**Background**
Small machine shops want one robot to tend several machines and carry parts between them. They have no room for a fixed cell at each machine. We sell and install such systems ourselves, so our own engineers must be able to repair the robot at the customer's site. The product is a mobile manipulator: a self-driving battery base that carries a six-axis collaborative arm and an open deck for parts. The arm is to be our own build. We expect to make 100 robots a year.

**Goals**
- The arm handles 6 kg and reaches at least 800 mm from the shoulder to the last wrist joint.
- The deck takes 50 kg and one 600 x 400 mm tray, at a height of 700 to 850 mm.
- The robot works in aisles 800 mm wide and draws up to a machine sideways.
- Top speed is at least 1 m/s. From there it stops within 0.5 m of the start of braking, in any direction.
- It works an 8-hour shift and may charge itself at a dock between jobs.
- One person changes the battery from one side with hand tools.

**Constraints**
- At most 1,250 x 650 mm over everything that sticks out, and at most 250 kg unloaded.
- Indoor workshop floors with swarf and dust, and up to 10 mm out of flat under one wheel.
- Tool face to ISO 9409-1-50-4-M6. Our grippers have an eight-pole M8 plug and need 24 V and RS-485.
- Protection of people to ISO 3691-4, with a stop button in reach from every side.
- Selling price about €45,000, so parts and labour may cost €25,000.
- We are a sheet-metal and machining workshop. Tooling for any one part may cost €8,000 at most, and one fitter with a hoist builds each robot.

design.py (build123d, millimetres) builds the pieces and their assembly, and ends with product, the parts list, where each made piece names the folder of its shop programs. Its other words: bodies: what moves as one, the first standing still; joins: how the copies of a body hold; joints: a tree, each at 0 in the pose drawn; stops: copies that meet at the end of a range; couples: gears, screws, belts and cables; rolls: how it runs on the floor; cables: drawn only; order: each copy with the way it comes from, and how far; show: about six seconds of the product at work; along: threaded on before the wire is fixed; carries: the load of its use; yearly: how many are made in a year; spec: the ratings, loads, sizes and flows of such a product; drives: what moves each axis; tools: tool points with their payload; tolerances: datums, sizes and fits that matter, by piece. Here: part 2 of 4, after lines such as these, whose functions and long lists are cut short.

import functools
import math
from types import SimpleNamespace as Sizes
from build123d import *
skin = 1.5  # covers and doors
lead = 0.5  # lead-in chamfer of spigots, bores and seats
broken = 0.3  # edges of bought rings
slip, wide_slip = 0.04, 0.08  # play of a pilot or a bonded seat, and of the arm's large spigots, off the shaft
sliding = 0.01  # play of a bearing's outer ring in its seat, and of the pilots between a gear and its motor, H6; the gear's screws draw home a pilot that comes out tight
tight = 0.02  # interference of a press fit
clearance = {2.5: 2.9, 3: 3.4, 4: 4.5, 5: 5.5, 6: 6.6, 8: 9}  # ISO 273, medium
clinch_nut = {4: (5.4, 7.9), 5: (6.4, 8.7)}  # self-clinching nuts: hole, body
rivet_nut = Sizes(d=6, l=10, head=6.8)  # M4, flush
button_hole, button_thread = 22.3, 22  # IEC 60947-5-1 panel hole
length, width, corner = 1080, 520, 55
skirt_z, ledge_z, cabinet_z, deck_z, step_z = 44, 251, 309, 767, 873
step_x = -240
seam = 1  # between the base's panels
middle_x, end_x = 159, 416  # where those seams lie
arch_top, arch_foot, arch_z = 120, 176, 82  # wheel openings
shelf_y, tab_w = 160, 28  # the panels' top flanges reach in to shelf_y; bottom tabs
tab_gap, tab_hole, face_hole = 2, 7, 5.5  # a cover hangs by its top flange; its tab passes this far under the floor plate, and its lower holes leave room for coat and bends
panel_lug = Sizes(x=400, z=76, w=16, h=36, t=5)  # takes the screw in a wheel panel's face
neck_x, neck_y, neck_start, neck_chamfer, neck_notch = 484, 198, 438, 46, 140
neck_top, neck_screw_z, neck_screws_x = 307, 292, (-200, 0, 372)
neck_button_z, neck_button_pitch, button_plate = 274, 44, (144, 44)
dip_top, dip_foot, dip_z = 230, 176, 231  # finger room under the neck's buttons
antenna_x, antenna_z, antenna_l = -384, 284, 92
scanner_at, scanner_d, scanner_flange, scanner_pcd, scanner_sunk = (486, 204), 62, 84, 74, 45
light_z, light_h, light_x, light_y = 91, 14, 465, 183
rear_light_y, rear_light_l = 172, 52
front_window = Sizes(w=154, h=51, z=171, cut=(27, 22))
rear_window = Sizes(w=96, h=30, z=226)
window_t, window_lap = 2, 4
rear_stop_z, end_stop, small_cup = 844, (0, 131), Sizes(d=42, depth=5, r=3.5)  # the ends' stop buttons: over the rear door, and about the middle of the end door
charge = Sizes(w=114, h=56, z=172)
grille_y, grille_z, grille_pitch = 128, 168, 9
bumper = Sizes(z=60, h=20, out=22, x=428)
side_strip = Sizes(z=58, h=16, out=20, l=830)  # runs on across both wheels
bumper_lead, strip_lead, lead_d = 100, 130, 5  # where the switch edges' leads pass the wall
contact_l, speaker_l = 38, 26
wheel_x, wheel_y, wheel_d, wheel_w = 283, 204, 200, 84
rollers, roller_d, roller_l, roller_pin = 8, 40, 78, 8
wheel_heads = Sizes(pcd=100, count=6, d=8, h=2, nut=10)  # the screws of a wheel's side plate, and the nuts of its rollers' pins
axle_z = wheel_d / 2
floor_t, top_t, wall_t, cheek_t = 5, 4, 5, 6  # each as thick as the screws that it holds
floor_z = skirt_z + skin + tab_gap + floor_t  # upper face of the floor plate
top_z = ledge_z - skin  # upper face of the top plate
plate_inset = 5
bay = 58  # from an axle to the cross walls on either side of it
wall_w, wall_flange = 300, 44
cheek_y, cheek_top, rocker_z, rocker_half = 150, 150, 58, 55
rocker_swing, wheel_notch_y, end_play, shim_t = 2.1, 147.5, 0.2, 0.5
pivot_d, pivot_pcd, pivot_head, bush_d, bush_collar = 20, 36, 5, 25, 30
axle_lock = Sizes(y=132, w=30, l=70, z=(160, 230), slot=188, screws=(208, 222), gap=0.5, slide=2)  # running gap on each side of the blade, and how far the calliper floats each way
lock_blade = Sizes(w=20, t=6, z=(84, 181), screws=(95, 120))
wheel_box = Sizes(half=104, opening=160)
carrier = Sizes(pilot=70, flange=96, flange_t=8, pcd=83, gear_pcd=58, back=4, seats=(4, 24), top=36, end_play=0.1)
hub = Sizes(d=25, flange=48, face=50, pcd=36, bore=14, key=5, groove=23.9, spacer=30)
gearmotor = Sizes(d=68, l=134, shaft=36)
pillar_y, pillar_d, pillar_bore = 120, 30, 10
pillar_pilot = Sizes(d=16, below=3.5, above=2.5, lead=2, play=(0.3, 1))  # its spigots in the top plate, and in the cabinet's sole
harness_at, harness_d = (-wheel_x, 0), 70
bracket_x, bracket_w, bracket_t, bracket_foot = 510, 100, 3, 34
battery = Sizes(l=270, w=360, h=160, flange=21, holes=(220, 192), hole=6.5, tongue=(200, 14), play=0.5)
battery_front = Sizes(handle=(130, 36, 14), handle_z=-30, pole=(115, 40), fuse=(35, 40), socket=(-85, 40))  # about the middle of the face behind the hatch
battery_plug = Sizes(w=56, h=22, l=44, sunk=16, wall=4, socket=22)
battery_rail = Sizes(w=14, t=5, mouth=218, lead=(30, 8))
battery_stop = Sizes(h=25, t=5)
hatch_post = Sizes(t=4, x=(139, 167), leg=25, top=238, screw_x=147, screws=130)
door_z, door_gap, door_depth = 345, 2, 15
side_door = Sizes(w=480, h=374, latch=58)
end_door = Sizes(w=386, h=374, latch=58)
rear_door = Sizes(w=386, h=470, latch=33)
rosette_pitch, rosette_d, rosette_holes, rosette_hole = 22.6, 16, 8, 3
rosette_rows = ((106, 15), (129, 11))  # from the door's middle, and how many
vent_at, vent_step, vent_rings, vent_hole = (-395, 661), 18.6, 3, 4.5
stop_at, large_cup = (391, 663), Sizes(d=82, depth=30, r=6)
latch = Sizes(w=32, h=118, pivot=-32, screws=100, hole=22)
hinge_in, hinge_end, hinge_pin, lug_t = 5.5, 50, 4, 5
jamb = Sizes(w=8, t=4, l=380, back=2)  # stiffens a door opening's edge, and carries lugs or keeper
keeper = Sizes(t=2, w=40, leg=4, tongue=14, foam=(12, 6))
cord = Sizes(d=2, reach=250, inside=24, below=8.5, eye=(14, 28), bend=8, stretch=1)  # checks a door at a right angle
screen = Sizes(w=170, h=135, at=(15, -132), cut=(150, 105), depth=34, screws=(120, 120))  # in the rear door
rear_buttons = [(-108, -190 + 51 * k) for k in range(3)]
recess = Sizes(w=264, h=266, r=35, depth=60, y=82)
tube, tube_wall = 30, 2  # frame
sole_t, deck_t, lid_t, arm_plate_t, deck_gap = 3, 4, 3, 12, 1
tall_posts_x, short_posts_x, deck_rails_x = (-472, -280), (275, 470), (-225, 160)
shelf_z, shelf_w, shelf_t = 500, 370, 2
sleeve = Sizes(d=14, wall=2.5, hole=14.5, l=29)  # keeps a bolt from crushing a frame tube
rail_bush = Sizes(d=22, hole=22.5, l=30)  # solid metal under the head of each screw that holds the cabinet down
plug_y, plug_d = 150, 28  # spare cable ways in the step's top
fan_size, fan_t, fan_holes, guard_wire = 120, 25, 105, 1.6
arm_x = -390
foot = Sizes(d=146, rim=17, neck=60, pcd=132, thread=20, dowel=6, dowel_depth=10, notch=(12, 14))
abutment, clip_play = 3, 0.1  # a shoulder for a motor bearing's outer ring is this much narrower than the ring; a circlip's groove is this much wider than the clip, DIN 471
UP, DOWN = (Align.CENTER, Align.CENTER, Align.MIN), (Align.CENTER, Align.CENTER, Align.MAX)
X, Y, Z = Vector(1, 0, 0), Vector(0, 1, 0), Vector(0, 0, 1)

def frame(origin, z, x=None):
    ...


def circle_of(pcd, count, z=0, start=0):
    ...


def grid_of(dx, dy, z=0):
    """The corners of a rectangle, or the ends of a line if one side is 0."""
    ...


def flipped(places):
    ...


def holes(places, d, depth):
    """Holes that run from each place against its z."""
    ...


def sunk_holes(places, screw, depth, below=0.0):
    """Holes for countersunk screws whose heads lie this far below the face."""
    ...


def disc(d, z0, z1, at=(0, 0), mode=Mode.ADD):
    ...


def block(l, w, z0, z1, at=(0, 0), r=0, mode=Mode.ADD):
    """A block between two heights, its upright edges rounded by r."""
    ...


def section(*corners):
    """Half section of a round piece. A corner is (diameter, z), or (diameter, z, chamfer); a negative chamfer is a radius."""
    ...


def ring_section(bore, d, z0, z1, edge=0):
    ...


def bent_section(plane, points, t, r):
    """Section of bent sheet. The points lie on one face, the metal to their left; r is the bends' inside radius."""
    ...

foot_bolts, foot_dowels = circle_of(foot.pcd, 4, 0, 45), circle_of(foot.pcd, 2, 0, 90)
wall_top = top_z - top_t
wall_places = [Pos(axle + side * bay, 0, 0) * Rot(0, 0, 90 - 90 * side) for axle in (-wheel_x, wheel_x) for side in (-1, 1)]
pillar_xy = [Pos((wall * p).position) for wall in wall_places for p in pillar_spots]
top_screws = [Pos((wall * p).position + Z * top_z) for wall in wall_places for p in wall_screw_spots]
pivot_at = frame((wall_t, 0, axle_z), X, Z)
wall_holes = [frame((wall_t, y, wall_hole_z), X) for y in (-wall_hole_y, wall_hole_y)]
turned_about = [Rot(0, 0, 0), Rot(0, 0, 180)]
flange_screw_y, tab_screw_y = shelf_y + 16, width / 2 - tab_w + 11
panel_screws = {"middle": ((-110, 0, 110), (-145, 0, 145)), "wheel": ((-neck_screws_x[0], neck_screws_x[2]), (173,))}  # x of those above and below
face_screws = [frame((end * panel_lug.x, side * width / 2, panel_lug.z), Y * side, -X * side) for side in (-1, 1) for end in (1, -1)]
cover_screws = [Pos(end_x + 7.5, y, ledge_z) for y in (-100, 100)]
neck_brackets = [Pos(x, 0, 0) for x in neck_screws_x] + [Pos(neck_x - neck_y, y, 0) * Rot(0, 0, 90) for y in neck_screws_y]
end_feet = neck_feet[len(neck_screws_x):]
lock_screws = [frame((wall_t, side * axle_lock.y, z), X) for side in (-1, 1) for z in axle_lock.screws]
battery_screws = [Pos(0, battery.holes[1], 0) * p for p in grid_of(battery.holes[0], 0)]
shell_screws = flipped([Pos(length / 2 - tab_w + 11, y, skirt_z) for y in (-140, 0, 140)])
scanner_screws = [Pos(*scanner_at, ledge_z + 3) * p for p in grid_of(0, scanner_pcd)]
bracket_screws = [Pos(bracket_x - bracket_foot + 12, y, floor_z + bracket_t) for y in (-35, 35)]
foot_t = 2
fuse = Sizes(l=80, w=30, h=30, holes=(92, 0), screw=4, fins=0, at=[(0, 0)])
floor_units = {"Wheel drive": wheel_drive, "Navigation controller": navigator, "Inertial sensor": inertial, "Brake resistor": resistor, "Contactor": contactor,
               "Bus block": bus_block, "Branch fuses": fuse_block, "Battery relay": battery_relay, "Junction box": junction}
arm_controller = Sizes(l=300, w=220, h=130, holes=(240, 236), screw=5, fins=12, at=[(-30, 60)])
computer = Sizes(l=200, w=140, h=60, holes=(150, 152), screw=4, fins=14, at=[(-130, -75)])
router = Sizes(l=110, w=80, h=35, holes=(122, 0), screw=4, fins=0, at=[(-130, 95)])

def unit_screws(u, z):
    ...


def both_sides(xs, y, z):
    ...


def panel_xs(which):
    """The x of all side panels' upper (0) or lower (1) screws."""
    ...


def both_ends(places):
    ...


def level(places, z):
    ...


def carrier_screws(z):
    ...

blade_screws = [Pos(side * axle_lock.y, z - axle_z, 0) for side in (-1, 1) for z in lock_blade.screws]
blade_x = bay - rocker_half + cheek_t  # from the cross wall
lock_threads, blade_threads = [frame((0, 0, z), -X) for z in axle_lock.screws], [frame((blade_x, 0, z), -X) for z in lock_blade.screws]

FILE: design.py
def make_lock_blade():
    with BuildPart() as blade:
        block(lock_blade.t, lock_blade.w, *lock_blade.z, at=(blade_x + lock_blade.t / 2, 0))
        holes(blade_threads, 6, lock_blade.t)
    return blade.part


def make_wheel_box():  # keeps what the rollers throw up from the electrics
    x, y, out = wheel_box.half + skin, wall_w / 2, width / 2 - plate_inset
    with BuildPart() as box:
        extrude(bent_section(Plane.XY.offset(floor_z), [(-x, out), (-x, y), (x, y), (x, out)], skin, skin), amount=wall_top - seam - floor_z, dir=Z)
        block(2 * bay, 10, floor_z, wheel_box.opening, at=(0, y), mode=Mode.SUBTRACT)
    return box.part


def make_battery_rail():  # x = 0 is the edge that guides the pack
    r, (long, wide) = battery_rail, battery_rail.lead
    with BuildPart() as rail:
        with BuildSketch():
            Polygon((0, -battery.w / 2), (r.w, -battery.w / 2), (r.w, r.mouth), (wide, r.mouth), (0, r.mouth - long), align=None)
        extrude(amount=r.t / 2, both=True)
    return rail.part


def make_battery_stop():  # the pack's case butts on it, and the pack's tongue slides under it
    with BuildPart() as bar:
        with BuildSketch():
            Rectangle(battery.l, battery_stop.h, align=(Align.CENTER, Align.MIN))
            Rectangle(battery.tongue[0] + 4, foot_t + battery.play, align=(Align.CENTER, Align.MIN), mode=Mode.SUBTRACT)
        extrude(amount=battery_stop.t)
    return bar.part


hatch_mid = (floor_z + hatch_post.top) / 2
hatch_screws = [frame((side * hatch_post.screw_x, width / 2, hatch_mid + up * hatch_post.screws / 2), Y) for side in (-1, 1) for up in (-1, 1)]


def make_hatch_post():  # about the middle of its height
    p, y = hatch_post, width / 2 - skin
    with BuildPart() as post:
        extrude(bent_section(Plane.XY, [(p.x[1], y - p.leg), (p.x[1], y), (p.x[0], y)], p.t, p.t), amount=(p.top - floor_z) / 2, both=True)
        holes([frame((p.screw_x, y, up * p.screws / 2), Y) for up in (-1, 1)], 4, p.t)
    return post.part


def make_shim():  # DIN 988; chosen at assembly to take up what welding leaves of the end play
    with BuildPart() as shim:
        revolve(ring_section(pivot_d + 0.1, pivot_d + 8, -wall_t - shim_t, -wall_t), Axis.Z)
    return shim.part


def make_pivot_pin():
    l = wall_t + bay - rocker_half + cheek_t
    with BuildPart() as pin:
        revolve(section((0, -l), (pivot_d - slip, -l, 1), (pivot_d - slip, 0), (pivot_pcd + 12, 0), (pivot_pcd + 12, pivot_head, lead), (0, pivot_head)), Axis.Z)
        holes(circle_of(pivot_pcd, 3, pivot_head), clearance[5], pivot_head)
    return pin.part


wheel_bearing = (25, 47, 12)  # 6005


def make_bearing_carrier():  # both outer rings slide; the shoulder between them is a little narrower than the spacer, so nothing preloads the balls
    c, seat = carrier, wheel_bearing[1] + sliding
    inboard = c.seats[0] + wheel_bearing[2] + c.end_play
    with BuildPart() as body:
        revolve(section((seat, -c.back, lead), (c.pilot - 0.3, -c.back, lead), (c.pilot - 0.3, 0), (c.flange, 0), (c.flange, c.flange_t, lead), (c.pilot, c.flange_t), (c.pilot, c.top, lead),
                        (seat, c.top, lead), (seat, c.seats[1]), (seat - 6, c.seats[1]), (seat - 6, inboard), (seat, inboard)), Axis.Z)
        holes(carrier_screws(c.flange_t), clearance[5], c.flange_t)
        holes(circle_of(c.gear_pcd, 4, c.top, 45), clearance[5], c.top + c.back)
    return body.part


hub_clip = (hub.groove, 30, 1.2)  # DIN 471, 25 x 1.2
hub_groove = (carrier.seats[0] - hub_clip[2] - clip_play, carrier.seats[0])
hub_top, hub_keyway = hub.face + 5, hub.bore / 2 + 2.3


def make_wheel_hub(stock=0):  # stock: on the journal, before it is ground
    journal, top = hub.d + tight / 2 + stock, hub_top
    with BuildPart() as axle:
        revolve(section((hub.bore, 0, lead), (journal, 0, lead), (journal, hub_groove[0]), (hub.groove, hub_groove[0]), (hub.groove, hub_groove[1]), (journal, hub_groove[1]), (journal, carrier.top),
                        (hub.d + 6, carrier.top), (hub.d + 6, carrier.top + 2), (hub.flange, carrier.top + 2), (hub.flange, hub.face, lead), (hub.d - slip, hub.face), (hub.d - slip, top, lead), (hub.bore, top, lead)), Axis.Z)
        block(hub_keyway, hub.key, 0, top, at=(hub_keyway / 2, 0), mode=Mode.SUBTRACT)  # DIN 6885 keyway
        holes(circle_of(hub.pcd, 6, hub.face, 30), 6, hub.face - carrier.top - 2)
    return axle.part


def make_bearing_spacer():  # between the inner rings, so that no pressing force crosses the balls
    with BuildPart() as spacer:
        revolve(ring_section(hub.d + 0.1, hub.spacer, carrier.seats[0] + wheel_bearing[2], carrier.seats[1], broken), Axis.Z)
    return spacer.part


def make_gearmotor():  # from the face back: planetary gear, motor, brake, encoder
    face, d = -carrier.back, gearmotor.d
    with BuildPart() as motor:
        revolve(section((hub.bore + 0.1, face + 3), (wheel_bearing[1] - slip, face + 3, lead), (wheel_bearing[1] - slip, face), (d, face), (d, face - 44), (d - 6, face - 44), (d - 6, face - 50), (d, face - 50),
                        (d, face - 112), (d - 10, face - 112), (d - 10, face - gearmotor.l, 3), (0, face - gearmotor.l), (0, face - 26), (40.2, face - 26), (40.2, face - 14), (hub.bore + 0.1, face - 14)), Axis.Z)
        holes(circle_of(carrier.gear_pcd, 4, face, 45), 5, 13)
    return motor.part


def make_gearmotor_shaft():  # with its planet carrier
    with BuildPart() as shaft:
        disc(40, -carrier.back - 25.9, -carrier.back - 14.1)
        disc(hub.bore - tight, -carrier.back - 25, gearmotor.shaft - carrier.back)
        block(hub.key, hub.key - tight, 4, 29, at=(hub.bore / 2 + 2 - hub.key / 2, 0))
    return shaft.part


wheel_mid = wheel_y - cheek_y


def roller_places(hand):
    return [p * Rot(-45 * hand, 0, 0) for p in circle_of(wheel_d - roller_d, rollers, wheel_mid)]


def make_mecanum_wheel(hand):  # side plates, hub and the rollers' pins
    inner, outer, plate, drum = wheel_mid - wheel_w / 2, wheel_mid + wheel_w / 2, wheel_d - 6, 110
    with BuildPart() as wheel:
        revolve(section((drum - 6, inner), (plate, inner), (plate, inner + 3), (drum, inner + 3), (drum, outer - 3), (plate, outer - 3), (plate, outer), (50, outer), (50, outer - 3),
                        (drum - 6, outer - 3), (drum - 6, hub.face + 8), (hub.d, hub.face + 8), (hub.d, hub.face, broken), (drum - 6, hub.face)), Axis.Z)
        with Locations(*roller_places(hand)):
            Cylinder(roller_pin / 2, (wheel_w - 1) * math.sqrt(2))
        with Locations(*circle_of(wheel_heads.pcd, wheel_heads.count, outer)):
            Cylinder(wheel_heads.d / 2, wheel_heads.h, align=UP)
        with BuildSketch(Plane.XY.offset(outer)), PolarLocations(0, rollers), Locations(((wheel_d - roller_d) / 2, hand * (wheel_w / 2 - 1))):
            RegularPolygon(wheel_heads.nut / 2, 6, major_radius=False)
        extrude(amount=wheel_heads.h + 1)
        holes(circle_of(plate + 2, rollers, outer, 10 * hand), 12, wheel_w)
        holes(circle_of(hub.pcd, 6, hub.face + 8, 30), clearance[6], 8)
    return wheel.part


def make_roller():  # a barrel that lies in the wheel's circle
    half = roller_l / 2
    tip = wheel_d / 2 - math.hypot(wheel_d / 2 - roller_d / 2, half / math.sqrt(2)) - 0.5
    with BuildPart() as roller:
        with BuildSketch(Plane.XZ):
            with BuildLine():
                crown = ThreePointArc((tip, -half), (roller_d / 2, 0), (tip, half))
                Polyline(crown @ 1, (roller_pin / 2, half), (roller_pin / 2, -half), crown @ 0)
            make_face()
        revolve(axis=Axis.Z)
    return roller.part


def make_top_plate():
    with BuildPart() as plate:
        with BuildSketch(Plane.XY.offset(top_z)):
            RectangleRounded(length - 2 * plate_inset, width - 2 * plate_inset, corner - plate_inset)
            RectangleRounded(battery.l, 2 * shelf_y - 40, 20, mode=Mode.SUBTRACT)
            with Locations((length / 2, 0)):
                RectangleRounded(2 * (length / 2 - neck_x + 8), dip_top + 14, 5, mode=Mode.SUBTRACT)
            with Locations(*turned_about):  # open to the ends, so that a scanner slides out with its shell
                SlotCenterPoint((length / 2, scanner_at[1]), scanner_at, scanner_d + 2, mode=Mode.SUBTRACT)
        extrude(amount=-top_t)
        holes(both_ends([Pos(*harness_at, top_z)]), harness_d, top_t)
        holes(level(pillar_xy, top_z), pillar_pilot.d + pillar_pilot.play[0], top_t)
        holes(top_screws, clearance[5], top_t)
        holes(both_sides(panel_xs(0), flange_screw_y, top_z) + level(both_ends(cover_screws + end_feet + scanner_screws), top_z), 4, top_t)
    return plate.part


def make_cabinet_pillar():  # stands in the top plate; its cone leads the cabinet down on to its shoulder
    p, high = pillar_pilot, cabinet_z - top_z
    with BuildPart() as pillar:
        revolve(section((pillar_bore, -p.below), (p.d, -p.below, lead), (p.d, 0), (pillar_d, 0, lead), (pillar_d, high, lead), (p.d, high), (p.d, high + p.above, p.lead), (pillar_bore, high + p.above)), Axis.Z)
    return pillar.part


camera_screws, charge_screws = grid_of(45, 0), grid_of(80, 0)


def on_bracket(z):
    return frame((bracket_x, 0, z), X, Y)


def sensor_bracket(units):
    with BuildPart() as bracket:
        top = max(z for z, _ in units) + 14
        extrude(bent_section(Plane.XZ, [(bracket_x - bracket_foot, floor_z), (bracket_x, floor_z), (bracket_x, top)], bracket_t, bracket_t), amount=bracket_w / 2, both=True)
        holes(bracket_screws, clearance[5], bracket_t)
        for z, screws in units:
            holes([on_bracket(z) * p for p in screws], clearance[4], bracket_t)
            holes([on_bracket(z)], 14, bracket_t)
    return bracket.part


def make_front_bracket():
    return sensor_bracket([(front_window.z, camera_screws)])


def make_rear_bracket():
    return sensor_bracket([(rear_window.z, camera_screws), (charge.z, charge_screws)])


# ================================================================ Base: covers
def side_panel(x0, x1, screws=None, arch=False, reach=shelf_y):
    y = -width / 2
    with BuildPart() as panel:
        extrude(bent_section(Plane.YZ.offset(x0), [(-reach, ledge_z), (y, ledge_z), (y, skirt_z), (y + tab_w, skirt_z)], skin, skin), amount=x1 - x0, dir=X)
        if arch:
            with BuildSketch(Plane.XZ):
                half = [(arch_foot / 2, skirt_z), (arch_foot / 2, skirt_z + 5), (arch_top / 2, arch_z)]
                Polygon(*[(wheel_x + x, z) for x, z in half], *[(wheel_x - x, z) for x, z in half[::-1]], align=None)
            extrude(amount=width / 2, mode=Mode.SUBTRACT)
            holes(face_screws[:1], face_hole, skin)
        else:
            holes([strip_at * p for p in strip_screws], clearance[4], skin)
            holes([strip_at * p for p in grid_of(2 * strip_lead, 0)], lead_d, skin)
        if screws:
            holes([Pos(x, -flange_screw_y, ledge_z) for x in screws[0]], clearance[4], skin)
            holes([Pos(x, -tab_screw_y, skirt_z + skin) for x in screws[1]], tab_hole, skin)
    return panel.part


strip_at, strip_screws = frame((0, -width / 2, side_strip.z), -Y, X), [Pos(x, 0, 0) for x in (-115, 0, 115)]


def make_middle_panel():
    return side_panel(seam / 2 - middle_x, middle_x - seam / 2, panel_screws["middle"])


def make_battery_hatch():  # ends short of the neck, and comes off by four screws in its face
    with BuildPart() as hatch:
        add(side_panel(seam / 2 - middle_x, middle_x - seam / 2, reach=neck_y + seam))
        holes([turned_about[1] * p for p in hatch_screws], face_hole, skin)
    return hatch.part


def make_ledge_strip():  # stays under the neck when the hatch is off
    with BuildPart() as strip:
        block(2 * middle_x - seam, neck_y - shelf_y, top_z, ledge_z, at=(0, (neck_y + shelf_y) / 2))
        holes([Pos(x, flange_screw_y, ledge_z) for x in panel_screws["middle"][0]], clearance[4], skin)
    return strip.part


def make_wheel_panel():
    return side_panel(middle_x + seam / 2, end_x - seam / 2, panel_screws["wheel"], arch=True)


def make_mirrored_wheel_panel():
    with BuildPart() as panel:
        mirror(make_wheel_panel(), about=Plane.YZ)
    return panel.part


def make_panel_lug():  # about its screw; welded into a notch in the floor plate's edge
    p = panel_lug
    with BuildPart() as lug:
        block(p.w, p.h, -skin - p.t, -skin, at=(0, floor_z - floor_t + p.h / 2 - p.z))
        holes([Pos(0, 0, -skin)], 4, p.t)
    return lug.part


def on_end(y, z):
    return frame((length / 2, y, z), X, Y)


bumper_screws = [on_end(y, bumper.z) for y in (-150, 150)] + [frame((bumper.x + 25, side * width / 2, bumper.z), Y * side) for side in (-1, 1)]


def dip_outline():
    return [(-dip_top / 2, ledge_z), (-dip_foot / 2, dip_z), (dip_foot / 2, dip_z), (dip_top / 2, ledge_z)]


def window_outline(w, inset=0):
    """A camera window about its middle; the front one has its lower corners cut."""
    x, y = w.w / 2 - inset, w.h / 2 - inset
    with BuildSketch() as outline:
        if hasattr(w, "cut"):
            Polygon((-x, y), (-x, w.cut[1] - y), (w.cut[0] - x, -y), (x - w.cut[0], -y), (x, w.cut[1] - y), (x, y), align=None)
        else:
            Rectangle(2 * x, 2 * y)
        fillet(outline.vertices(), 3)
    return outline.sketch


def end_shell(window):
    x, y, tab = length / 2, width / 2, 170
    with BuildPart() as shell:
        extrude(bent_section(Plane.XY.offset(skirt_z), [(end_x + seam / 2, -y), (x, -y), (x, y), (end_x + seam / 2, y)], skin, corner - skin), amount=top_z - skirt_z, dir=Z)
        block(10, 2 * tab + 4, skirt_z, skirt_z + 5, at=(x, 0), mode=Mode.SUBTRACT)
        extrude(bent_section(Plane.XZ, [(x - tab_w, skirt_z), (x, skirt_z), (x, skirt_z + 6)], skin, skin), amount=tab, both=True)
        holes(shell_screws, tab_hole, skin)
        holes(bumper_screws, clearance[4], skin)
        holes([on_end(bumper_lead, bumper.z)], lead_d, skin)
        extrude(on_end(0, window.z) * window_outline(window, window_lap), amount=skin, dir=-X, mode=Mode.SUBTRACT)
    return shell.part


def make_front_shell():
    with BuildPart() as shell:
        add(end_shell(front_window))
        for side in (-1, 1):
            block(2 * (length / 2 - light_x), width - 2 * light_y, light_z - light_h / 2, light_z + light_h / 2, at=(length / 2, side * width / 2), mode=Mode.SUBTRACT)
        with BuildSketch(Plane.YZ.offset(length / 2)):
            Polygon(*dip_outline(), align=None)
        extrude(amount=-skin, mode=Mode.SUBTRACT)
    return shell.part


def make_rear_shell():
    grille = [(grille_pitch * (i + j % 2 / 2), grille_pitch * j * math.sqrt(3) / 2) for i in range(-4, 5) for j in range(-4, 5)]
    with BuildPart() as shell:
        add(end_shell(rear_window))
        with BuildSketch(Plane.YZ.offset(length / 2)):
            with Locations((0, charge.z)):
                RectangleRounded(charge.w - 6, charge.h - 6, 2)
            with Locations((-rear_light_y, light_z), (rear_light_y, light_z)):
                Rectangle(rear_light_l, light_h)
            with Locations(*[(side * grille_y + y, grille_z + z) for side in (-1, 1) for y, z in grille if math.hypot(y, z) < 33]):
                Circle(1.75)
        extrude(amount=-skin, mode=Mode.SUBTRACT)
    return shell.part


def end_cover(dip):
    with BuildPart() as cover:
        with BuildSketch(Plane.XY.offset(top_z)):
            RectangleRounded(length, width, corner)
            split(bisect_by=Plane.YZ.offset(end_x + seam / 2), keep=Keep.TOP)
            if dip:
                with Locations((length / 2, 0)):
                    Rectangle(2 * (length / 2 - neck_x + 2), dip_top + 2, mode=Mode.SUBTRACT)
        extrude(amount=skin)
        holes([Pos(*scanner_at, ledge_z)], scanner_d + 2, skin)
        holes(level(cover_screws + end_feet + scanner_screws, ledge_z), clearance[4], skin)
    return cover.part


def make_front_cover():
    return end_cover(True)


def make_rear_cover():
    return end_cover(False)


def make_dip_tray():
    with BuildPart() as tray:
        extrude(bent_section(Plane.YZ.offset(neck_x), dip_outline()[::-1], skin, skin), amount=length / 2 - skin - neck_x, dir=X)
    return tray.part


def make_dip_back():
    with BuildPart() as back:
        block(dip_top + 1, ledge_z - dip_z + skin, -skin, 0, at=(0, (dip_z - skin + ledge_z) / 2))
    return back.part


neck_screws = [p * frame((0, -neck_y, neck_screw_z), -Y, X) for p in neck_brackets]
antenna_at = frame((antenna_x, -neck_y, antenna_z), -Y, X)
neck_buttons = [frame((neck_x, k * neck_button_pitch, neck_button_z), X, Y) for k in (-1, 0, 1)]


def neck_wall(panel):
    """Half of the neck, from one scanner to the other; it slides out to its side from under the cabinet."""
    back = neck_y - 3 - neck_notch
    plan = [(-neck_start, -neck_y), (neck_x - neck_chamfer, -neck_y), (neck_x, neck_chamfer - neck_y), (neck_x, neck_notch), (neck_x - back, neck_notch + back)]
    with BuildPart() as neck:
        extrude(bent_section(Plane.XY.offset(ledge_z), plan, skin, skin), amount=neck_top - ledge_z, dir=Z)
        holes(neck_screws, clearance[4], skin)
        holes([antenna_at], clearance[6], skin)
        if panel:
            holes(neck_buttons, button_hole, skin)
    return neck.part


def make_front_neck():
    return neck_wall(True)


def make_rear_neck():
    return neck_wall(False)


def make_button_plate():  # the three buttons clamp it to the neck
    with BuildPart() as plate:
        block(*button_plate, 0, skin, r=2)
        holes([Pos(p.position.Y, 0, skin) for p in neck_buttons], button_hole, skin)
    return plate.part


neck_bracket_t = 4


def make_neck_bracket():
    y = skin - neck_y
    with BuildPart() as bracket:
        extrude(bent_section(Plane.YZ, [(y, neck_screw_z + 9), (y, ledge_z), (-shelf_y - 6, ledge_z)], neck_bracket_t, neck_bracket_t), amount=10, both=True)
        holes([frame((0, y, neck_screw_z), -Y)], 4, neck_bracket_t)
        holes([Pos(0, -flange_screw_y, ledge_z + neck_bracket_t)], clearance[4], neck_bracket_t)
    return bracket.part


def make_window(w):
    with BuildPart() as window:
        extrude(window_outline(w), amount=window_t)
    return window.part


def make_cup(c):  # sinks a stop button; z = 0 is the inner face of the wall that it is welded to
    with BuildPart() as cup:
        revolve(section((c.d, 0), (c.d, -c.depth, -c.r), (button_hole, -c.depth), (button_hole, -c.depth - skin), (c.d + 2 * skin, -c.depth - skin, -c.r - skin), (c.d + 2 * skin, 0)), Axis.Z)
    return cup.part


# ================================================================ Bought fittings
def edge_section(plane, edge):
    """A rubber switch edge: flat against the wall, round in front."""
    with BuildSketch(plane) as nose:
        Rectangle(edge.out, edge.h, align=(Align.MIN, Align.CENTER))
        fillet(nose.vertices().group_by(Axis.X)[-1], 0.45 * edge.h)
    return nose.sketch


def make_bumper():
    x, y = length / 2, width / 2
    with BuildPart() as edge:
        with BuildLine(Plane.XY.offset(bumper.z)) as run:
            FilletPolyline((bumper.x, -y), (x, -y), (x, y), (bumper.x, y), radius=corner)
        sweep(edge_section(Plane((bumper.x, -y, bumper.z), x_dir=-Y, z_dir=-X), bumper), path=run.wire())
        holes(flipped(bumper_screws), 4, 8)
    return edge.part


def make_side_strip():
    with BuildPart() as edge:
        extrude(edge_section(Plane((0, 0, 0), x_dir=Z, z_dir=X), side_strip), amount=side_strip.l / 2, both=True)
        holes(flipped(strip_screws), 4, 8)
    return edge.part


def make_corner_light():
    def run(out, past):
        return [(light_x - past, -width / 2 - out), (length / 2 + out, -width / 2 - out), (length / 2 + out, past - light_y)]

    with BuildPart() as light:
        extrude(bent_section(Plane.XY, run(0.5, -2.4), skin + 0.5, corner - skin), amount=light_h / 2 - 0.2, both=True)
        extrude(bent_section(Plane.XY, run(-skin, 4), 6, corner - skin - 6), amount=light_h / 2 + 4, both=True)
    return light.part


def make_rear_light():
    with BuildPart() as light:
        block(rear_light_l - 0.4, light_h - 0.4, -skin, 0.5)
        block(rear_light_l + 8, light_h + 8, -skin - 6, -skin)
    return light.part


def make_scanner():
    with BuildPart() as scanner:
        revolve(section((0, -scanner_sunk), (scanner_d, -scanner_sunk, 2), (scanner_d, 0), (scanner_flange, 0), (scanner_flange, 3), (scanner_d, 3), (scanner_d, 14), (scanner_d - 2, 15), (scanner_d - 4, 46),
                        (scanner_d - 2, 47), (scanner_d - 2, 53, -3), (0, 53)), Axis.Z)
        holes(grid_of(0, scanner_pcd, 3), clearance[4], 3)
    return scanner.part


def make_camera():
    with BuildPart() as camera:
        block(90, 25, 0, 25, r=10)
        holes([Pos(x, 0, 25) for x in (-25, 0, 25)], 11, 1)
        holes(flipped(camera_screws), 4, 8)
    return camera.part


def make_charge_socket():  # two contact blades in a funnel
    depth = length / 2 - skin - bracket_x
    with BuildPart() as socket:
        block(charge.w, charge.h, 0, depth)
        block(charge.w - 6, charge.h - 6, 9, depth, r=2, mode=Mode.SUBTRACT)
        for x in (-15, 15):
            block(4, 24, 9, 22, at=(x, 0))
        holes(flipped(charge_screws), 4, 7)
    return socket.part


def make_speaker():
    with BuildPart() as speaker:
        revolve(section((70, 0), (76, 0), (76, -4), (40, -16), (40, -speaker_l), (0, -speaker_l), (0, -8), (20, -10)), Axis.Z)
    return speaker.part


def make_antenna():
    with BuildPart() as antenna:
        disc(6, -8, 0)
        disc(12, 0, 15)
        with Locations(Pos(-8, 0, 10) * Rot(0, 90, 0)):
            Cone(5, 4.5, antenna_l, align=UP)
    return antenna.part


barrel_l = 14


def make_stop_button(head, high):
    with BuildPart() as button:
        revolve(section((0, -barrel_l), (button_thread, -barrel_l), (button_thread, 0), (28, 0), (28, high - 14), (head, high - 12), (head, high - 2, -3), (head / 2, high), (0, high)), Axis.Z)
    return button.part


def make_push_button():
    with BuildPart() as button:
        revolve(section((0, -barrel_l), (button_thread, -barrel_l), (button_thread, 0), (26, 0), (26, 3, 1), (20, 3), (20, 5, -1), (0, 5)), Axis.Z)
    return button.part


def make_key_switch():
    with BuildPart() as switch:
        revolve(section((0, -barrel_l), (button_thread, -barrel_l), (button_thread, 0), (28, 0), (26, 8, 1), (0, 8)), Axis.Z)
        block(3, 16, 8, 20, r=1)
    return switch.part


def make_contact_block():  # with the ring nut that clamps a button to its panel
    with BuildPart() as contacts:
        disc(30, -8, 0)
        block(28, 28, -contact_l, -8, r=3)
        disc(button_thread, -barrel_l - 1, 0, mode=Mode.SUBTRACT)
    return contacts.part


guard_t = 2


def make_stop_guard():  # a wing on each side of the button
    with BuildPart() as guard:
        revolve(section((button_hole, 0), (56, 0), (62, 40, -1), (56, 40, -1), (51, guard_t), (button_hole, guard_t)), Axis.Z)
        for side in (-1, 1):
            block(70, 20, 14, 41, at=(0, side * 26), mode=Mode.SUBTRACT)
    return guard.part


def on_battery(x, up, out=0):
    """A place on the pack's face behind the hatch."""
    return frame((x, battery.w / 2 + out, floor_z + battery.h / 2 + up), Y, X)


fuse_screws = [on_battery(*battery_front.fuse) * p for p in grid_of(*fuse.holes)]


def make_battery():  # sixteen iron phosphate cells and their management board in a steel case
    b, p, (wide, out, bar) = battery, battery_plug, battery_front.handle
    with BuildPart() as pack:
        block(b.tongue[0], 2 * b.tongue[1], floor_z, floor_z + foot_t, at=(0, -b.w / 2))
        chamfer(pack.edges().filter_by(Axis.X).group_by(Axis.Y)[0].sort_by(Axis.Z)[-1], 1.5)
        block(b.l, b.w + b.flange, floor_z, floor_z + foot_t, at=(0, b.flange / 2), r=8)
        block(b.l, b.w, floor_z + foot_t, floor_z + b.h, r=8)
        holes(level(battery_screws, floor_z + foot_t), b.hole, foot_t)
        with Locations(on_battery(0, battery_front.handle_z)):
            Box(wide + 2 * bar, bar, out + bar, align=UP)
            Box(wide, bar, out, align=UP, mode=Mode.SUBTRACT)
        with Locations(on_battery(*battery_front.pole)):
            Cylinder(9, p.socket, align=UP)
        with Locations(on_battery(*battery_front.socket)):
            Box(p.w + 2 * p.wall, p.h + 2 * p.wall, p.socket, align=UP)
        with Locations(on_battery(*battery_front.socket, p.socket)):
            Box(p.w, p.h, p.sunk, align=DOWN, mode=Mode.SUBTRACT)
        holes(fuse_screws, fuse.screw, 8)
    return pack.part


def make_battery_plug():
    with BuildPart() as plug:
        block(battery_plug.w + tight, battery_plug.h + tight, 0, battery_plug.l)
        chamfer(plug.edges().group_by(Axis.Z)[0], 1)
    return plug.part


def make_unit(u):
    """A bought box on its feet, finned if it gets warm."""
    with BuildPart() as unit:
        block(max(u.l, u.holes[0] + 12), max(u.w, u.holes[1] + 12), 0, foot_t)
        block(u.l, u.w, foot_t, u.h, r=2)
        if u.fins:
            with Locations((0, 0, u.h)), GridLocations(u.l / (u.fins + 1), 0, u.fins, 1):
                Box(u.l / (u.fins + 1) / 2, u.w * 0.6, 6, align=DOWN, mode=Mode.SUBTRACT)
        holes(grid_of(*u.holes, foot_t), clearance[u.screw], foot_t)
    return unit.part


# ================================================================ Cabinet: frame
inner_x, inner_y = length / 2 - skin, width / 2 - skin
sole_z, rail_z, plate_z = cabinet_z + sole_t, deck_z - deck_t, step_z - lid_t - arm_plate_t

post_y = inner_y - tube / 2
cross_l, header_l = 2 * inner_y - 2 * tube, width - 2 * corner
side_rail_x = (tall_posts_x[1] + tube / 2, short_posts_x[1] + tube / 2)
side_rail_l, side_rail_mid = side_rail_x[1] - side_rail_x[0], sum(side_rail_x) / 2
header_x = inner_x - tube / 2
deck_screws_x, header_screws_y = (-200, 20, 240, 460), (-150, -50, 50, 150)
side_rail_holes = [x - side_rail_mid for x in deck_screws_x]
deck_screws = both_sides(deck_screws_x, post_y, deck_z) + [Pos(header_x, y, deck_z) for y in header_screws_y]
shelf_rails_x, shelf_screws_y = (tall_posts_x[1], short_posts_x[0]), (-150, 150)
shelf_screws = [Pos(x, y, shelf_z + shelf_t) for x in shelf_rails_x for y in shelf_screws_y]
plate_bolts_y = (-170, 0, 170)
plate_bolts = [Pos(x, y, plate_z + arm_plate_t) for x in tall_posts_x for y in plate_bolts_y]
lid_screws = both_sides((arm_x - 50, arm_x + 80), 195, step_z)
arm_at = Pos(arm_x, 0, step_z)
arm_cable_d = 60
din_x, din_l, window_x, shelf_top = 120, 330, 220, shelf_z + shelf_t
din_screws = [Pos(din_x, y, shelf_z + shelf_t + 1) for y in (-155, 155)]
shelf_nuts = unit_screws(computer, 0) + unit_screws(router, 0) + din_screws
din_units = {"Safety controller": (110, 68, 100, -100), "Converter": (110, 60, 115, -25), "Stop relay": (90, 23, 90, 25), "Terminal row": (60, 90, 48, 92)}  # across, along, high, where


def frame_tube(l):
    """Square tube along x, about its middle."""
    with BuildPart() as bar:
        with BuildSketch(Plane.YZ):
            RectangleRounded(tube, tube, 1.5 * tube_wall)
            RectangleRounded(tube - 2 * tube_wall, tube - 2 * tube_wall, 0.5 * tube_wall, mode=Mode.SUBTRACT)
        extrude(amount=l / 2, both=True)
    return bar.part


def on_tube(xs):
    return [Pos(x, 0, tube / 2) for x in xs]


def drilled_tube(l, xs, top, bottom):
    with BuildPart() as bar:
        add(frame_tube(l))
        holes(on_tube(xs), top, tube / 2)
        holes([Pos(x, 0, 0) for x in xs], bottom, tube / 2)
    return bar.part


def tube_for_nuts(l, xs):
    with BuildPart() as bar:
        add(frame_tube(l))
        with Locations(*on_tube(xs)):
            CounterSinkHole(rivet_nut.d / 2, rivet_nut.head / 2, tube / 2, 90)
    return bar.part


def make_tall_post():
    return frame_tube(plate_z - sole_z)


def make_short_post():
    return frame_tube(rail_z - tube - sole_z)


def make_cross_rail():
    return frame_tube(cross_l)


def make_floor_rail():
    return drilled_tube(2 * inner_y, (-pillar_y, pillar_y), rail_bush.hole, clearance[8])


def make_rail_bush():  # welded into a floor rail's top; it stands on the bottom wall, and spans the sole's hole
    with BuildPart() as bush:
        revolve(ring_section(clearance[8], rail_bush.d, 0, rail_bush.l, broken), Axis.Z)
    return bush.part


def make_step_rail():
    return drilled_tube(cross_l, plate_bolts_y, clearance[8], sleeve.hole)


def make_crush_sleeve():
    with BuildPart() as spacer:
        revolve(ring_section(sleeve.d - 2 * sleeve.wall, sleeve.d, 0, sleeve.l), Axis.Z)
    return spacer.part


def make_shelf_rail():
    return tube_for_nuts(cross_l, shelf_screws_y)


def make_side_rail():
    return tube_for_nuts(side_rail_l, side_rail_holes)


def make_header_rail():
    return tube_for_nuts(header_l, header_screws_y)


def inside_outline(z, gap=0.0):
    with BuildSketch(Plane.XY.offset(z)) as outline:
        RectangleRounded(2 * (inner_x - gap), 2 * (inner_y - gap), corner - skin - gap)
    return outline.sketch


def make_sole():
    with BuildPart() as sole:
        extrude(inside_outline(cabinet_z), amount=sole_t)
        holes(level(pillar_xy, sole_z), pillar_pilot.d + pillar_pilot.play[1], sole_t)
        holes(both_ends([Pos(*harness_at, sole_z)]), harness_d, sole_t)
        holes(unit_screws(arm_controller, sole_z), clinch_nut[arm_controller.screw][0], sole_t)
    return sole.part


def make_arm_plate():
    top = plate_z + arm_plate_t
    with BuildPart() as plate:
        block(tall_posts_x[1] - tall_posts_x[0] + tube + 10, 420, plate_z, top, at=(sum(tall_posts_x) / 2, 0), r=12)
        holes(level([arm_at], top), arm_cable_d, arm_plate_t)
        holes(both_sides([arm_x], plug_y, top), plug_d + 8, arm_plate_t)
        holes(level([arm_at * p for p in foot_bolts], top), clearance[8], arm_plate_t)
        holes(level([arm_at * p for p in foot_dowels], top), foot.dowel, arm_plate_t)
        holes(level(lid_screws, top), 4, arm_plate_t)
        sunk_holes(plate_bolts, 8, arm_plate_t, 0.2)
    return plate.part


def make_shelf():
    x0, x1, y = shelf_rails_x[0] - tube / 2, shelf_rails_x[1] + tube / 2, shelf_w / 2
    with BuildPart() as shelf:
        extrude(bent_section(Plane.YZ.offset(x0), [(-y, shelf_z + 18), (-y, shelf_z), (y, shelf_z), (y, shelf_z + 18)], shelf_t, shelf_t), amount=x1 - x0, dir=X)
        holes(shelf_screws, clearance[4], shelf_t)
        holes(level(shelf_nuts, shelf_top), clinch_nut[4][0], shelf_t)
        block(40, 200, shelf_z, shelf_z + shelf_t, at=(window_x, 0), r=15, mode=Mode.SUBTRACT)
    return shelf.part


def make_din_rail():  # EN 60715, 35 x 7.5
    half = [(13.5, 0), (13.5, 6.5), (17.5, 6.5), (17.5, 7.5), (12.5, 7.5), (12.5, 1)]
    with BuildPart() as rail:
        with BuildSketch(Plane.XZ):
            Polygon(*half, *[(-x, z) for x, z in half[::-1]], align=None)
        extrude(amount=din_l / 2, both=True)
        holes([Pos(0, p.position.Y, 1) for p in din_screws], clearance[4], 1)
    return rail.part


def make_din_unit(across, along, high, _):
    with BuildPart() as unit:
        block(across, along, 4, high * 0.7)
        block(across * 0.6, along, high * 0.7, high)
        block(35, along, 6.5, 7.5, mode=Mode.SUBTRACT)
        block(32, along, 4, 6.5, mode=Mode.SUBTRACT)
    return unit.part


# ================================================================ Cabinet: skin and doors
def door_frame(origin, out, along, door):
    """A door's place: z out of the cabinet, x from its hinges to its latch."""
    return frame((*origin, door_z + door.h / 2), out, along)


def on_side(x, z):
    return frame((x, -width / 2, z), -Y, X)


fan_studs = grid_of(fan_holes, fan_holes)
rear_stop_at = frame((-length / 2, 0, rear_stop_z), -X, Y)


def make_near_skin():  # one side with both its corners, to the middle of each end
    x, y = length / 2, width / 2
    with BuildPart() as side:
        extrude(bent_section(Plane.XY.offset(cabinet_z), [(-x, 0), (-x, -y), (x, -y), (x, 0)], skin, corner - skin), amount=step_z - cabinet_z, dir=Z)
        block(length, 2 * width, deck_z, step_z, at=(step_x + length / 2, 0), mode=Mode.SUBTRACT)
        block(side_door.w, 10, door_z, door_z + side_door.h, at=(0, -y), mode=Mode.SUBTRACT)
        block(10, end_door.w, door_z, door_z + end_door.h, at=(x, 0), mode=Mode.SUBTRACT)
        block(10, rear_door.w, door_z, door_z + rear_door.h, at=(-x, 0), mode=Mode.SUBTRACT)
        vent = [Pos()] + [p for ring in range(1, vent_rings + 1) for p in circle_of(2 * ring * vent_step, 8 * ring)]
        holes([on_side(*vent_at) * p for p in vent], vent_hole, skin)
        holes([on_side(*vent_at) * p for p in fan_studs], 4, skin)
        holes([on_side(*stop_at)], large_cup.d, skin)
        holes([rear_stop_at], small_cup.d, skin)  # half of it; the far skin has the other half
    return side.part


def make_far_skin():
    with BuildPart() as side:
        mirror(make_near_skin(), about=Plane.XZ)
    return side.part


def make_riser():
    with BuildPart() as riser:
        block(2 * inner_y, step_z - rail_z, 0, skin)
    return riser.part


def make_deck():
    with BuildPart() as deck:
        extrude(inside_outline(rail_z, deck_gap), amount=deck_t)
        split(bisect_by=Plane.YZ.offset(step_x + deck_gap), keep=Keep.TOP)
        sunk_holes(deck_screws, 4, deck_t)
    return deck.part


def make_step_top():
    with BuildPart() as lid:
        extrude(inside_outline(step_z - lid_t, deck_gap), amount=lid_t)
        split(bisect_by=Plane.YZ.offset(step_x - skin - deck_gap), keep=Keep.BOTTOM)
        holes([arm_at], arm_cable_d, lid_t)
        holes([arm_at * p for p in foot_bolts], clearance[8], lid_t)
        holes([arm_at * p for p in foot_dowels], clearance[6], lid_t)
        holes(both_sides([arm_x], plug_y, step_z), plug_d, lid_t)
        sunk_holes(lid_screws, 4, lid_t)
    return lid.part


def make_blanking_plug():
    with BuildPart() as plug:
        revolve(section((0, 1.2), (plug_d + 5, 1.2, 0.8), (plug_d + 5, 0), (plug_d, 0), (plug_d, -lid_t), (plug_d + 1, -lid_t), (plug_d - 1, -lid_t - 3), (plug_d - 3, -lid_t - 3), (plug_d - 3, 0), (0, 0)), Axis.Z)
    return plug.part


latch_screws = grid_of(0, latch.screws)


def latch_x(door):
    return door.w / 2 - door.latch


def door_leaf(door):
    """A door about its middle, its face at z = 0, folded back on all edges but the hinges'."""
    x, y, notch = door.w / 2 - door_gap, door.h / 2 - door_gap, 2.5 * skin
    with BuildPart() as leaf:
        extrude(bent_section(Plane.YZ.offset(-x), [(y, -door_depth), (y, 0), (-y, 0), (-y, -door_depth)], skin, skin), amount=2 * x - notch, dir=X)
        extrude(bent_section(Plane.XZ, [(x, -door_depth), (x, 0), (x - 10, 0)], skin, skin), amount=y - notch, both=True)
        block(latch.hole, latch.screws - 14, -skin, 0, at=(latch_x(door), 0), r=2, mode=Mode.SUBTRACT)
        holes([Pos(latch_x(door), 0, 0) * p for p in latch_screws], clearance[4], skin)
    return leaf.part


def make_side_door():
    rosettes = [Pos((k - (count - 1) / 2) * rosette_pitch, side * y, 0) for y, count in rosette_rows for side in (-1, 1) for k in range(count)]
    with BuildPart() as door:
        add(door_leaf(side_door))
        vents = [Solid.make_cylinder(rosette_hole / 2, 2 * skin, Plane(middle * p * Pos(0, 0, -1.5 * skin))) for middle in rosettes for p in circle_of(rosette_d, rosette_holes)]
        add(Compound(vents), clean=False, mode=Mode.SUBTRACT)
    return door.part


def make_end_door():
    with BuildPart() as door:
        add(door_leaf(end_door))
        holes([Pos(*end_stop)], small_cup.d, skin)
    return door.part


screen_screws = grid_of(*screen.screws)


def make_rear_door():  # y points down
    with BuildPart() as door:
        add(door_leaf(rear_door))
        block(recess.w, recess.h, -skin, 0, at=(0, recess.y), r=recess.r, mode=Mode.SUBTRACT)
        block(*screen.cut, -skin, 0, at=screen.at, r=2, mode=Mode.SUBTRACT)
        holes([Pos(*screen.at) * p for p in screen_screws], clearance[4], skin)
        holes([Pos(*at) for at in rear_buttons], button_hole, skin)
    return door.part


def make_recess_wall():  # half of the pendant's recess
    x, y = recess.w / 2 + skin, recess.h / 2 + skin
    with BuildPart() as wall:
        extrude(bent_section(Plane.XY.offset(-recess.depth), [(-x, 0), (-x, -y), (x, -y), (x, 0)], skin, recess.r), amount=recess.depth - skin, dir=Z)
    return wall.part


recess_lead, lead_bush = recess.h / 2 - 13, 20  # passes the pendant's M12 plug
reel = Sizes(d=150, h=40, studs=166)  # pays out 3 m of the pendant's lead
reel_studs = grid_of(reel.studs, 0, -recess.depth)


def make_recess_back():
    with BuildPart() as back:
        block(recess.w + 2 * skin, recess.h + 2 * skin, -recess.depth - skin, -recess.depth, r=recess.r + skin)
        holes([Pos(0, recess_lead, -recess.depth)], lead_bush, skin)
        holes(reel_studs, 4, skin)
    return back.part


def make_pendant_reel():
    with BuildPart() as case:
        block(reel.studs + 14, 30, 0, foot_t, r=4)
        revolve(section((0, 0), (reel.d, 0), (reel.d, reel.h, -5), (0, reel.h)), Axis.Z)
        holes(grid_of(reel.studs, 0, foot_t), clearance[4], foot_t)
    return case.part


hook_y, hook_out, hook_lip, hook_t = -45, 32, 13, 2  # the pendant hangs here


def make_pendant_hook():
    z = -recess.depth
    with BuildPart() as hook:
        extrude(bent_section(Plane.YZ, [(hook_y - hook_lip, z + hook_out - hook_t), (hook_y, z + hook_out - hook_t), (hook_y, z), (hook_y + 20, z)], hook_t, hook_t), amount=30, both=True)
    return hook.part


pendant = Sizes(w=244, h=180, y=18, t=44, screen=(176, 120), stop=(-80, -72), power=(-48, -68), strap=(5, 80, 24), port=(-92, 94), hump=(76, 34, 26))
pendant_face = 2 + pendant.t - recess.depth


def make_pendant():
    back, x, top, (flat, slope, rise) = 2 - recess.depth, pendant.w / 2, pendant.y - pendant.h / 2, pendant.hump
    with BuildPart() as case:
        with BuildSketch(Plane.XY.offset(back)) as outline:
            Polygon((-x, top - rise), (flat - x, top - rise), (flat + slope - x, top), (x, top), (x, top + pendant.h), (-x, top + pendant.h), align=None)
            fillet(outline.vertices(), 24)
        extrude(amount=pendant.t)
        fillet(case.faces().sort_by(Axis.Z)[-1].edges(), 4)
        disc(16, pendant_face, pendant_face + 3, at=pendant.power)
        block(14, 7, pendant_face - 3, pendant_face, at=pendant.port, r=1, mode=Mode.SUBTRACT)
        block(*pendant.strap[:2], pendant_face - 8 - pendant.strap[2], pendant_face - 8, at=(-(pendant.w + pendant.strap[0]) / 2, pendant.y + 24))
        block(*[size + 3 for size in pendant.screen], pendant_face - 2, pendant_face, at=(14, pendant.y + 6), mode=Mode.SUBTRACT)
        block(62, 2 * hook_lip + 6, back, back + hook_out, at=(0, hook_y + hook_lip + 3), mode=Mode.SUBTRACT)
        block(62, hook_lip + 2, back + hook_out - 7, back + hook_out, at=(0, hook_y - hook_lip / 2 - 1), mode=Mode.SUBTRACT)
    return case.part


def make_pendant_glass():
    with BuildPart() as glass:
        block(*pendant.screen, pendant_face - 2, pendant_face - 0.5, at=(14, pendant.y + 6))
    return glass.part


def make_pendant_stop():
    with BuildPart() as button:
        revolve(section((0, 0), (20, 0), (20, 5), (30, 7), (30, 16, -4), (0, 16)), Axis.Z)
    return button.part


screen_glass = (124, 88)


def make_screen():
    with BuildPart() as case:
        block(screen.w, screen.h, 0, 8, r=4)
        block(screen.cut[0] - 1, screen.cut[1] - 1, -screen.depth, 0, r=3)
        block(*[size + 3 for size in screen_glass], 6, 8, mode=Mode.SUBTRACT)
        holes(flipped(screen_screws), 4, 5.5)
    return case.part


def make_screen_glass():
    with BuildPart() as glass:
        block(*screen_glass, 6, 7.5)
    return glass.part


def make_door_lug():  # about the hinge's axis, x along the door and y out of the cabinet
    r = hinge_in - skin
    with BuildPart() as lug:
        with BuildSketch():
            Circle(r)
            Polygon((0, -r), (10, -r), (24, 0), (24, r), (0, r), align=None)
        extrude(amount=lug_t)
        holes([Pos(0, 0, lug_t)], hinge_pin + 0.1, lug_t)
    return lug.part


def make_jamb():
    with BuildPart() as bar:
        Box(jamb.w, jamb.t, jamb.l)
    return bar.part


def make_frame_lug():  # cranked round the door's edge
    r, foot_x = hinge_in - skin, -hinge_in - door_gap - jamb.back
    with BuildPart() as lug:
        with BuildSketch():
            Circle(r)
            Polygon((r, 0), (-r, 0), (-r, -9), (foot_x, -9), (foot_x, r - jamb.t), (foot_x - jamb.w, r - jamb.t), (foot_x - jamb.w, -16), (r, -16), align=None)
        extrude(amount=lug_t)
        holes([Pos(0, 0, lug_t)], hinge_pin - tight, lug_t)
    return lug.part


cam_z, cam_t, cam_w, cam_square = -21, 5, 22, 7
cam_ramp, cam_slope = 3, 20  # a door that rests on its foam stands 2 ajar
cam_washer = (4.3, 14, 1.5)  # covers the square hole, whose diagonal is 10


def make_keeper():  # about the opening's edge: the door shuts on the foam on its tongue, and the cam turns in behind
    k = keeper
    with BuildPart() as angle:
        extrude(bent_section(Plane.XY, [(k.leg, -skin - jamb.t), (k.leg, cam_z + k.t), (-k.tongue, cam_z + k.t)], k.t, k.t), amount=k.w / 2, both=True)
    return angle.part


def make_door_buffer():  # the door's folded edge sinks a third of the way into it
    wide, thick = keeper.foam
    with BuildPart() as foam:
        block(wide, thick, -keeper.w / 2, keeper.w / 2, at=(1 - wide / 2, cam_z + keeper.t + thick / 2))
    return foam.part


def make_cord_eye():  # hangs from a frame tube
    wide, long = cord.eye
    with BuildPart() as eye:
        with BuildSketch():
            with Locations((0, wide / 2 - long)):
                Circle(wide / 2)
            Rectangle(wide, long - wide / 2, align=(Align.CENTER, Align.MAX))
        extrude(amount=lug_t / 2, both=True)
        holes([Pos(0, wide / 2 - long, lug_t / 2)], 6, lug_t)
    return eye.part


def make_latch_case():
    with BuildPart() as case:
        block(latch.w, latch.h, 0, 6, r=2)
        block(latch.hole - 1, latch.screws - 15, cam_z + 0.2, 0, r=2)
        holes([Pos(0, latch.pivot, 6)], 10, 30)
        holes(flipped(latch_screws), 4, 5)
    return case.part


def make_latch_handle():  # about its spindle, with the lock at its free end
    with BuildPart() as handle:
        block(20, 92, 6.2, 9, at=(0, -latch.pivot), r=8)
        disc(9.9, cam_z, 6.2)
        block(cam_square, cam_square, cam_z - cam_t + 0.2, cam_z)
        disc(13, 9, 10, at=(0, -1.9 * latch.pivot))
        disc(4, cam_z - cam_t, cam_z + 7, mode=Mode.SUBTRACT)
    return handle.part


def cam_blank(door):
    with BuildPart() as cam:
        with BuildSketch(Plane.XY.offset(cam_z)):
            SlotCenterPoint(((door.latch - cam_w / 2) / 2, 0), (0, 0), cam_w)
            Rectangle(cam_square + 0.1, cam_square + 0.1, mode=Mode.SUBTRACT)
        extrude(amount=-cam_t)
    return cam.part


def make_latch_cam(door):  # its ramps draw the door in, whichever way it turns
    run = cam_ramp / math.tan(math.radians(cam_slope))
    with BuildPart() as cam:
        add(cam_blank(door))
        with BuildSketch(Plane.YZ):
            Polygon((cam_w / 2 - run, cam_z), (cam_w / 2 + run, cam_z - 2 * cam_ramp), (cam_w / 2 + run, cam_z), align=None)
            mirror(about=Plane.YZ)
        extrude(amount=door.latch, both=True, mode=Mode.SUBTRACT)
    return cam.part


def make_fan():
    with BuildPart() as fan:
        block(fan_size, fan_size, -fan_t, 0, r=6)
        disc(fan_size - 4, -fan_t, 0, mode=Mode.SUBTRACT)
        disc(44, -fan_t, -2)
        with Locations(Pos(0, 0, -fan_t), Pos(0, 0, -fan_t) * Rot(0, 0, 90)):
            Box(fan_size - 2, 4, 3, align=UP)
        with Locations(*[p * Rot(35, 0, 0) for p in circle_of(74, 7, -11)]):
            Box(36, 22, 1.2)
        holes(fan_studs, clearance[4], fan_t)
    return fan.part


def make_fan_guard():
    with BuildPart() as guard:
        with BuildSketch(Plane.XY.offset(-fan_t)):
            for d in range(fan_size, 20, -15):
                Circle(d / 2)
                Circle(d / 2 - guard_wire, mode=Mode.SUBTRACT)
            for turn in (-45, 45):
                Rectangle(fan_holes * math.sqrt(2), 2 * guard_wire, rotation=turn)
            with Locations(*fan_studs):
                Circle(4.5)
        extrude(amount=-guard_wire)
        holes([Pos(0, 0, -fan_t) * p for p in fan_studs], clearance[4], guard_wire)
    return guard.part


# ================================================================ Where each copy sits, what joins it, and the order of assembly
places, bodies, joins, joints, couples, drives, stops = {}, {"base": []}, [], [], [], [], []


def put(name, at, body="base"):
    """Places copies of a piece on a body, and gives their names."""
    names = []
    for place in at if isinstance(at, list) else [at]:
        places.setdefault(name, []).append(place)
        names.append(f"{name}-{len(places[name])}")
    bodies.setdefault(body, []).extend(names)
    return names


def copies(name, piece):
    return [place * piece for place in places[name]]


def join(some, others, how):
    joins.extend([a, b, how] for a in some for b in others)


def axis_of(place, local=Z):
    return (place * Pos(local)).position - place.position


def rounded(v):
    return [round(c, 4) for c in v]


def step(names, way, travel):
    return [{"put": names, "from": rounded(way), "travel": travel}]


def moves(names, *path):
    return [{"put": names, "path": [rounded(v) for v in path]}]


def group(name, steps):
    return [{"group": name, "steps": steps}]


def fitted(name, steps, way, travel):
    """Builds a group aside, and puts it in."""
    return group(name, steps) + step(["@" + name], way, travel)


def first(names):
    return [{"put": names}]


def stretched_on(names):  # a ring is opened by hand or with pliers, and let go on its seat
    return [{"put": names, "in_place": "opened"}]


def screws(kind, d, l, at, body="base", further=()):
    """Drives screws: one step for all that come from the same side. further: the rest of their way, if they sit in a closed room."""
    sides = {}
    for name, place in zip(put(f"{kind} screw M{d}x{l}", at, body), at):
        sides.setdefault(tuple(rounded(axis_of(place))), []).append(name)
    return [s for way, names in sides.items() for s in (moves(names, Vector(way) * (l + 2), *further) if further else step(names, way, l + 2))]


def within(place, spots):
    return [place * p for p in spots]


def lifted(spots, by):
    return [p * Pos(0, 0, by) for p in spots]


def hinge(name, on, moving, place, local=Z, **more):
    joints.append({"name": name, "type": "hinge", "on": on, "moves": moving, "at": rounded(place.position), "axis": rounded(axis_of(place, local)), **more})


def bearing(size, at, fixed, turning):
    return put(f"Bearing {size} inner", at, turning), put(f"Bearing {size} outer", at, fixed)


def panel_button(name, at, panel_t, body="base"):
    out = axis_of(at)
    return step(put(name, at, body), out, 50) + step(put("Contact block", at * Pos(0, 0, -panel_t), body), -out, 15)


def sunk_stop(at, c, body="base"):
    """A stop button at the bottom of its cup."""
    floor = at * Pos(0, 0, -skin - c.depth)
    if c is small_cup:
        return panel_button("End stop button", floor, skin, body)
    return step(put("Stop guard", floor), axis_of(at), 50) + panel_button("Stop button", floor * Pos(0, 0, guard_t), guard_t + skin)


def mount(name, u, z):
    names = put(name, [Pos(*at, z) for at in u.at])
    return step(names, Z, 200) + screws("Cap", u.screw, 8, unit_screws(u, z + foot_t))


# ---------------------------------------------------------------- Base
wheel_frames = {f"{end} {side}": frame((sx * wheel_x, sy * cheek_y, axle_z), Y * sy, -Z)
                for end, sx in (("front", 1), ("rear", -1)) for side, sy in (("left", 1), ("right", -1))}
tyres = []


def base_frame():
    floor, walls = put("Floor plate", Pos()), put("Cross wall", wall_places)
    plates = put("Axle plate", [wheel_frames["rear left"], wheel_frames["rear right"]])
    join(floor, walls + plates, "weld")  # MIG fillets
    join(plates, walls[:2], "weld")
    nuts = put("Weld nut M8", flipped(level(pillar_xy, wall_top - wall_t)))
    for k, wall in enumerate(walls):
        join([wall], nuts[2 * k:2 * k + 2], "weld")
    boxes = put("Wheel box", both_ends(grid_of(2 * wheel_x, 0)))
    rails = put("Battery rail", [Pos(0, 0, floor_z + battery_rail.t / 2) * Rot(0, a, 0) * Pos(battery.l / 2 + battery.play, 0, 0) for a in (0, 180)])
    stop = put("Battery stop", frame((0, -battery.w / 2, floor_z), -Y, X))
    posts = put("Hatch post", [Pos(0, 0, hatch_mid) * Rot(0, a, 0) for a in (0, 180)])
    lugs = put("Panel lug", face_screws)
    join(floor, boxes + rails + stop + posts + lugs, "weld")  # rails and stop are set by a gauge in the pack's screw holes
    for box, pair in zip(boxes, (walls[:2], walls[2:], walls[2:], walls[:2])):
        join([box], pair, "weld")
    return first(floor) + step(walls, Z, 30) + step(nuts, -Z, 10) + step(plates, Z, 200) + step(boxes + rails + posts + lugs, Z, 200) + step(stop, Z, 30)


def grommets(name, at, wall):
    bushes = put(name, at)
    join([wall], bushes, "snap")
    return step(bushes, axis_of(at[0]), 15)


def past_flange(wall):
    """The way out from under a cross wall's flange."""
    return axis_of(wall, X) * (wall_flange + 20), Z * 220


def rocker():
    """The front axle rocks about x, so that all four wheels stay loaded; the floor plate stops it.
    The bushes' collars take its thrust: end play and yaw move a blade 0.35 at most, less than the callipers' running gap.
    The callipers lock it before every hard ramp, at every stop and while the arm works: 2 x 800 N at 132 hold 211 N m."""
    faces = [frame((wheel_x + s * rocker_half, 0, axle_z), X * s, Y * s) for s in (-1, 1)]
    cheeks = put("Rocker cheek", [wheel_frames["front left"], wheel_frames["front right"]], "rocker")
    beams, bushes = put("Rocker beam", faces, "rocker"), put("Rocker bush", faces, "rocker")
    join(cheeks, beams, "weld")
    welding = first(beams) + step(cheeks[:1], Y, 20) + step(cheeks[1:], -Y, 20)
    for beam, bush, face in zip(beams, bushes, faces):
        join([bush], [beam], "press")
        welding += step([bush], axis_of(face), 15)
    lock_at = both_sides([wheel_x - bay], axle_lock.y, 0)
    locks, blades = put("Axle lock", lock_at), put("Lock blade", lock_at, "rocker")
    for unit in zip(locks, put("Lock carrier", lock_at), blades):
        welding += step(list(unit), Z, 70)
    welding += screws("Countersunk", 6, 12, within(faces[0], blade_screws), "rocker")
    steps = fitted("rocker", welding, Z, 220)
    for wall in wall_places[2:]:
        at = wall * pivot_at
        steps += step(put("Shim", at), Z, 170) + moves(put("Pivot pin", at), *past_flange(wall))
        steps += screws("Cap", 5, 10, within(at, circle_of(pivot_pcd, 3, pivot_head)), further=past_flange(wall))
    steps += screws("Cap", 6, 14, within(wall_places[2], lock_screws), further=past_flange(wall_places[2]))
    hinge("rocker", "base", "rocker", Pos(wheel_x, 0, axle_z), X, range=[-rocker_swing, rocker_swing], holds_by=[locks[0], blades[0]])
    stops.extend({"joint": "rocker", "at": s * rocker_swing, "between": [cheek, "Floor plate-1"]} for s, cheek in zip((-1, 1), cheeks))
    return steps


def wheel_unit(name, at):
    fixed, wheel, out = "rocker" if "front" in name else "base", name + " wheel", axis_of(at)
    hand = 1 if at.position.X * at.position.Y > 0 else -1
    case, axle = put("Bearing carrier", at, fixed), put("Wheel hub", at, wheel)
    inside, outside = (bearing(6005, at * Pos(0, 0, z), fixed, wheel) for z in carrier.seats)
    motor, shaft = put("Gearmotor", at, fixed), put("Gearmotor shaft", at, wheel)
    join(inside[0] + outside[0], axle, "press")  # each is pressed on by its inner ring
    spacer, clip = put("Bearing spacer", at, wheel), put("Circlip", at * Pos(0, 0, hub_groove[0] + clip_play), wheel)
    join(clip, axle, "snap")
    drive = first(axle) + step(sum(outside, []), -out, 45) + step(spacer, -out, 30) + step(case, -out, 45) + step(sum(inside, []), -out, 25) + stretched_on(clip) + step(motor + shaft, -out, 45)
    drive += screws("Cap", 5, 50, within(at, circle_of(carrier.gear_pcd, 4, carrier.top, 45)), fixed)
    steps = fitted(name + " drive", drive, out, 260) + screws("Cap", 5, 14, within(at, carrier_screws(carrier.flange_t)), fixed)
    rim = put("Left mecanum wheel" if hand > 0 else "Right mecanum wheel", at, wheel)
    barrels = put("Left roller" if hand > 0 else "Right roller", within(at, roller_places(hand)), wheel)
    steps += step(rim + barrels, out, 110) + screws("Cap", 6, 20, within(at, circle_of(hub.pcd, 6, hub.face + 8, 30)), wheel)
    hinge(wheel, fixed, wheel, Pos(at.position), Y)
    drives.append({"joint": wheel, "by": motor + shaft, "rated": 30, "peak": 64, "speed": 720, "brake": True})
    tyres.append([wheel, *barrels])
    return steps


def base_electrics():
    steps = [s for k, wall in enumerate(wall_places, 1) for s in grommets("Wall grommet", within(wall, wall_holes), f"Cross wall-{k}")]
    # to change the pack: hatch off, plug out, two screws, and it slides by its handle on to a low trolley
    pack = first(put("Battery", Pos())) + step(put("Main fuse", on_battery(*battery_front.fuse)), Y, 20) + screws("Cap", fuse.screw, 8, lifted(fuse_screws, foot_t))
    plug = put("Battery plug", on_battery(*battery_front.socket, battery_plug.socket - battery_plug.sunk))
    join(["Battery-1"], plug, "press")  # its sprung contacts grip
    steps += fitted("battery", pack, Y, width) + screws("Cap", 5, 8, level(battery_screws, floor_z + foot_t)) + step(plug, Y, 30)
    for name, u in floor_units.items():
        steps += mount(name, u, floor_z)
    for turn, name, window in zip(turned_about, ("Front bracket", "Rear bracket"), (front_window, rear_window)):
        carried = [("Depth camera", window.z, camera_screws)] + [("Charging socket", charge.z, charge_screws)] * (window is rear_window)
        aside = first(put(name, turn))
        for unit, z, spots in carried:
            at = turn * on_bracket(z)
            aside += step(put(unit, at), axis_of(at), 20) + screws("Button", 4, 8, flipped(lifted(within(at, spots), -bracket_t)))
        steps += fitted(name.lower(), aside, Z, 220) + screws("Cap", 5, 8, within(turn, bracket_screws))
    return steps
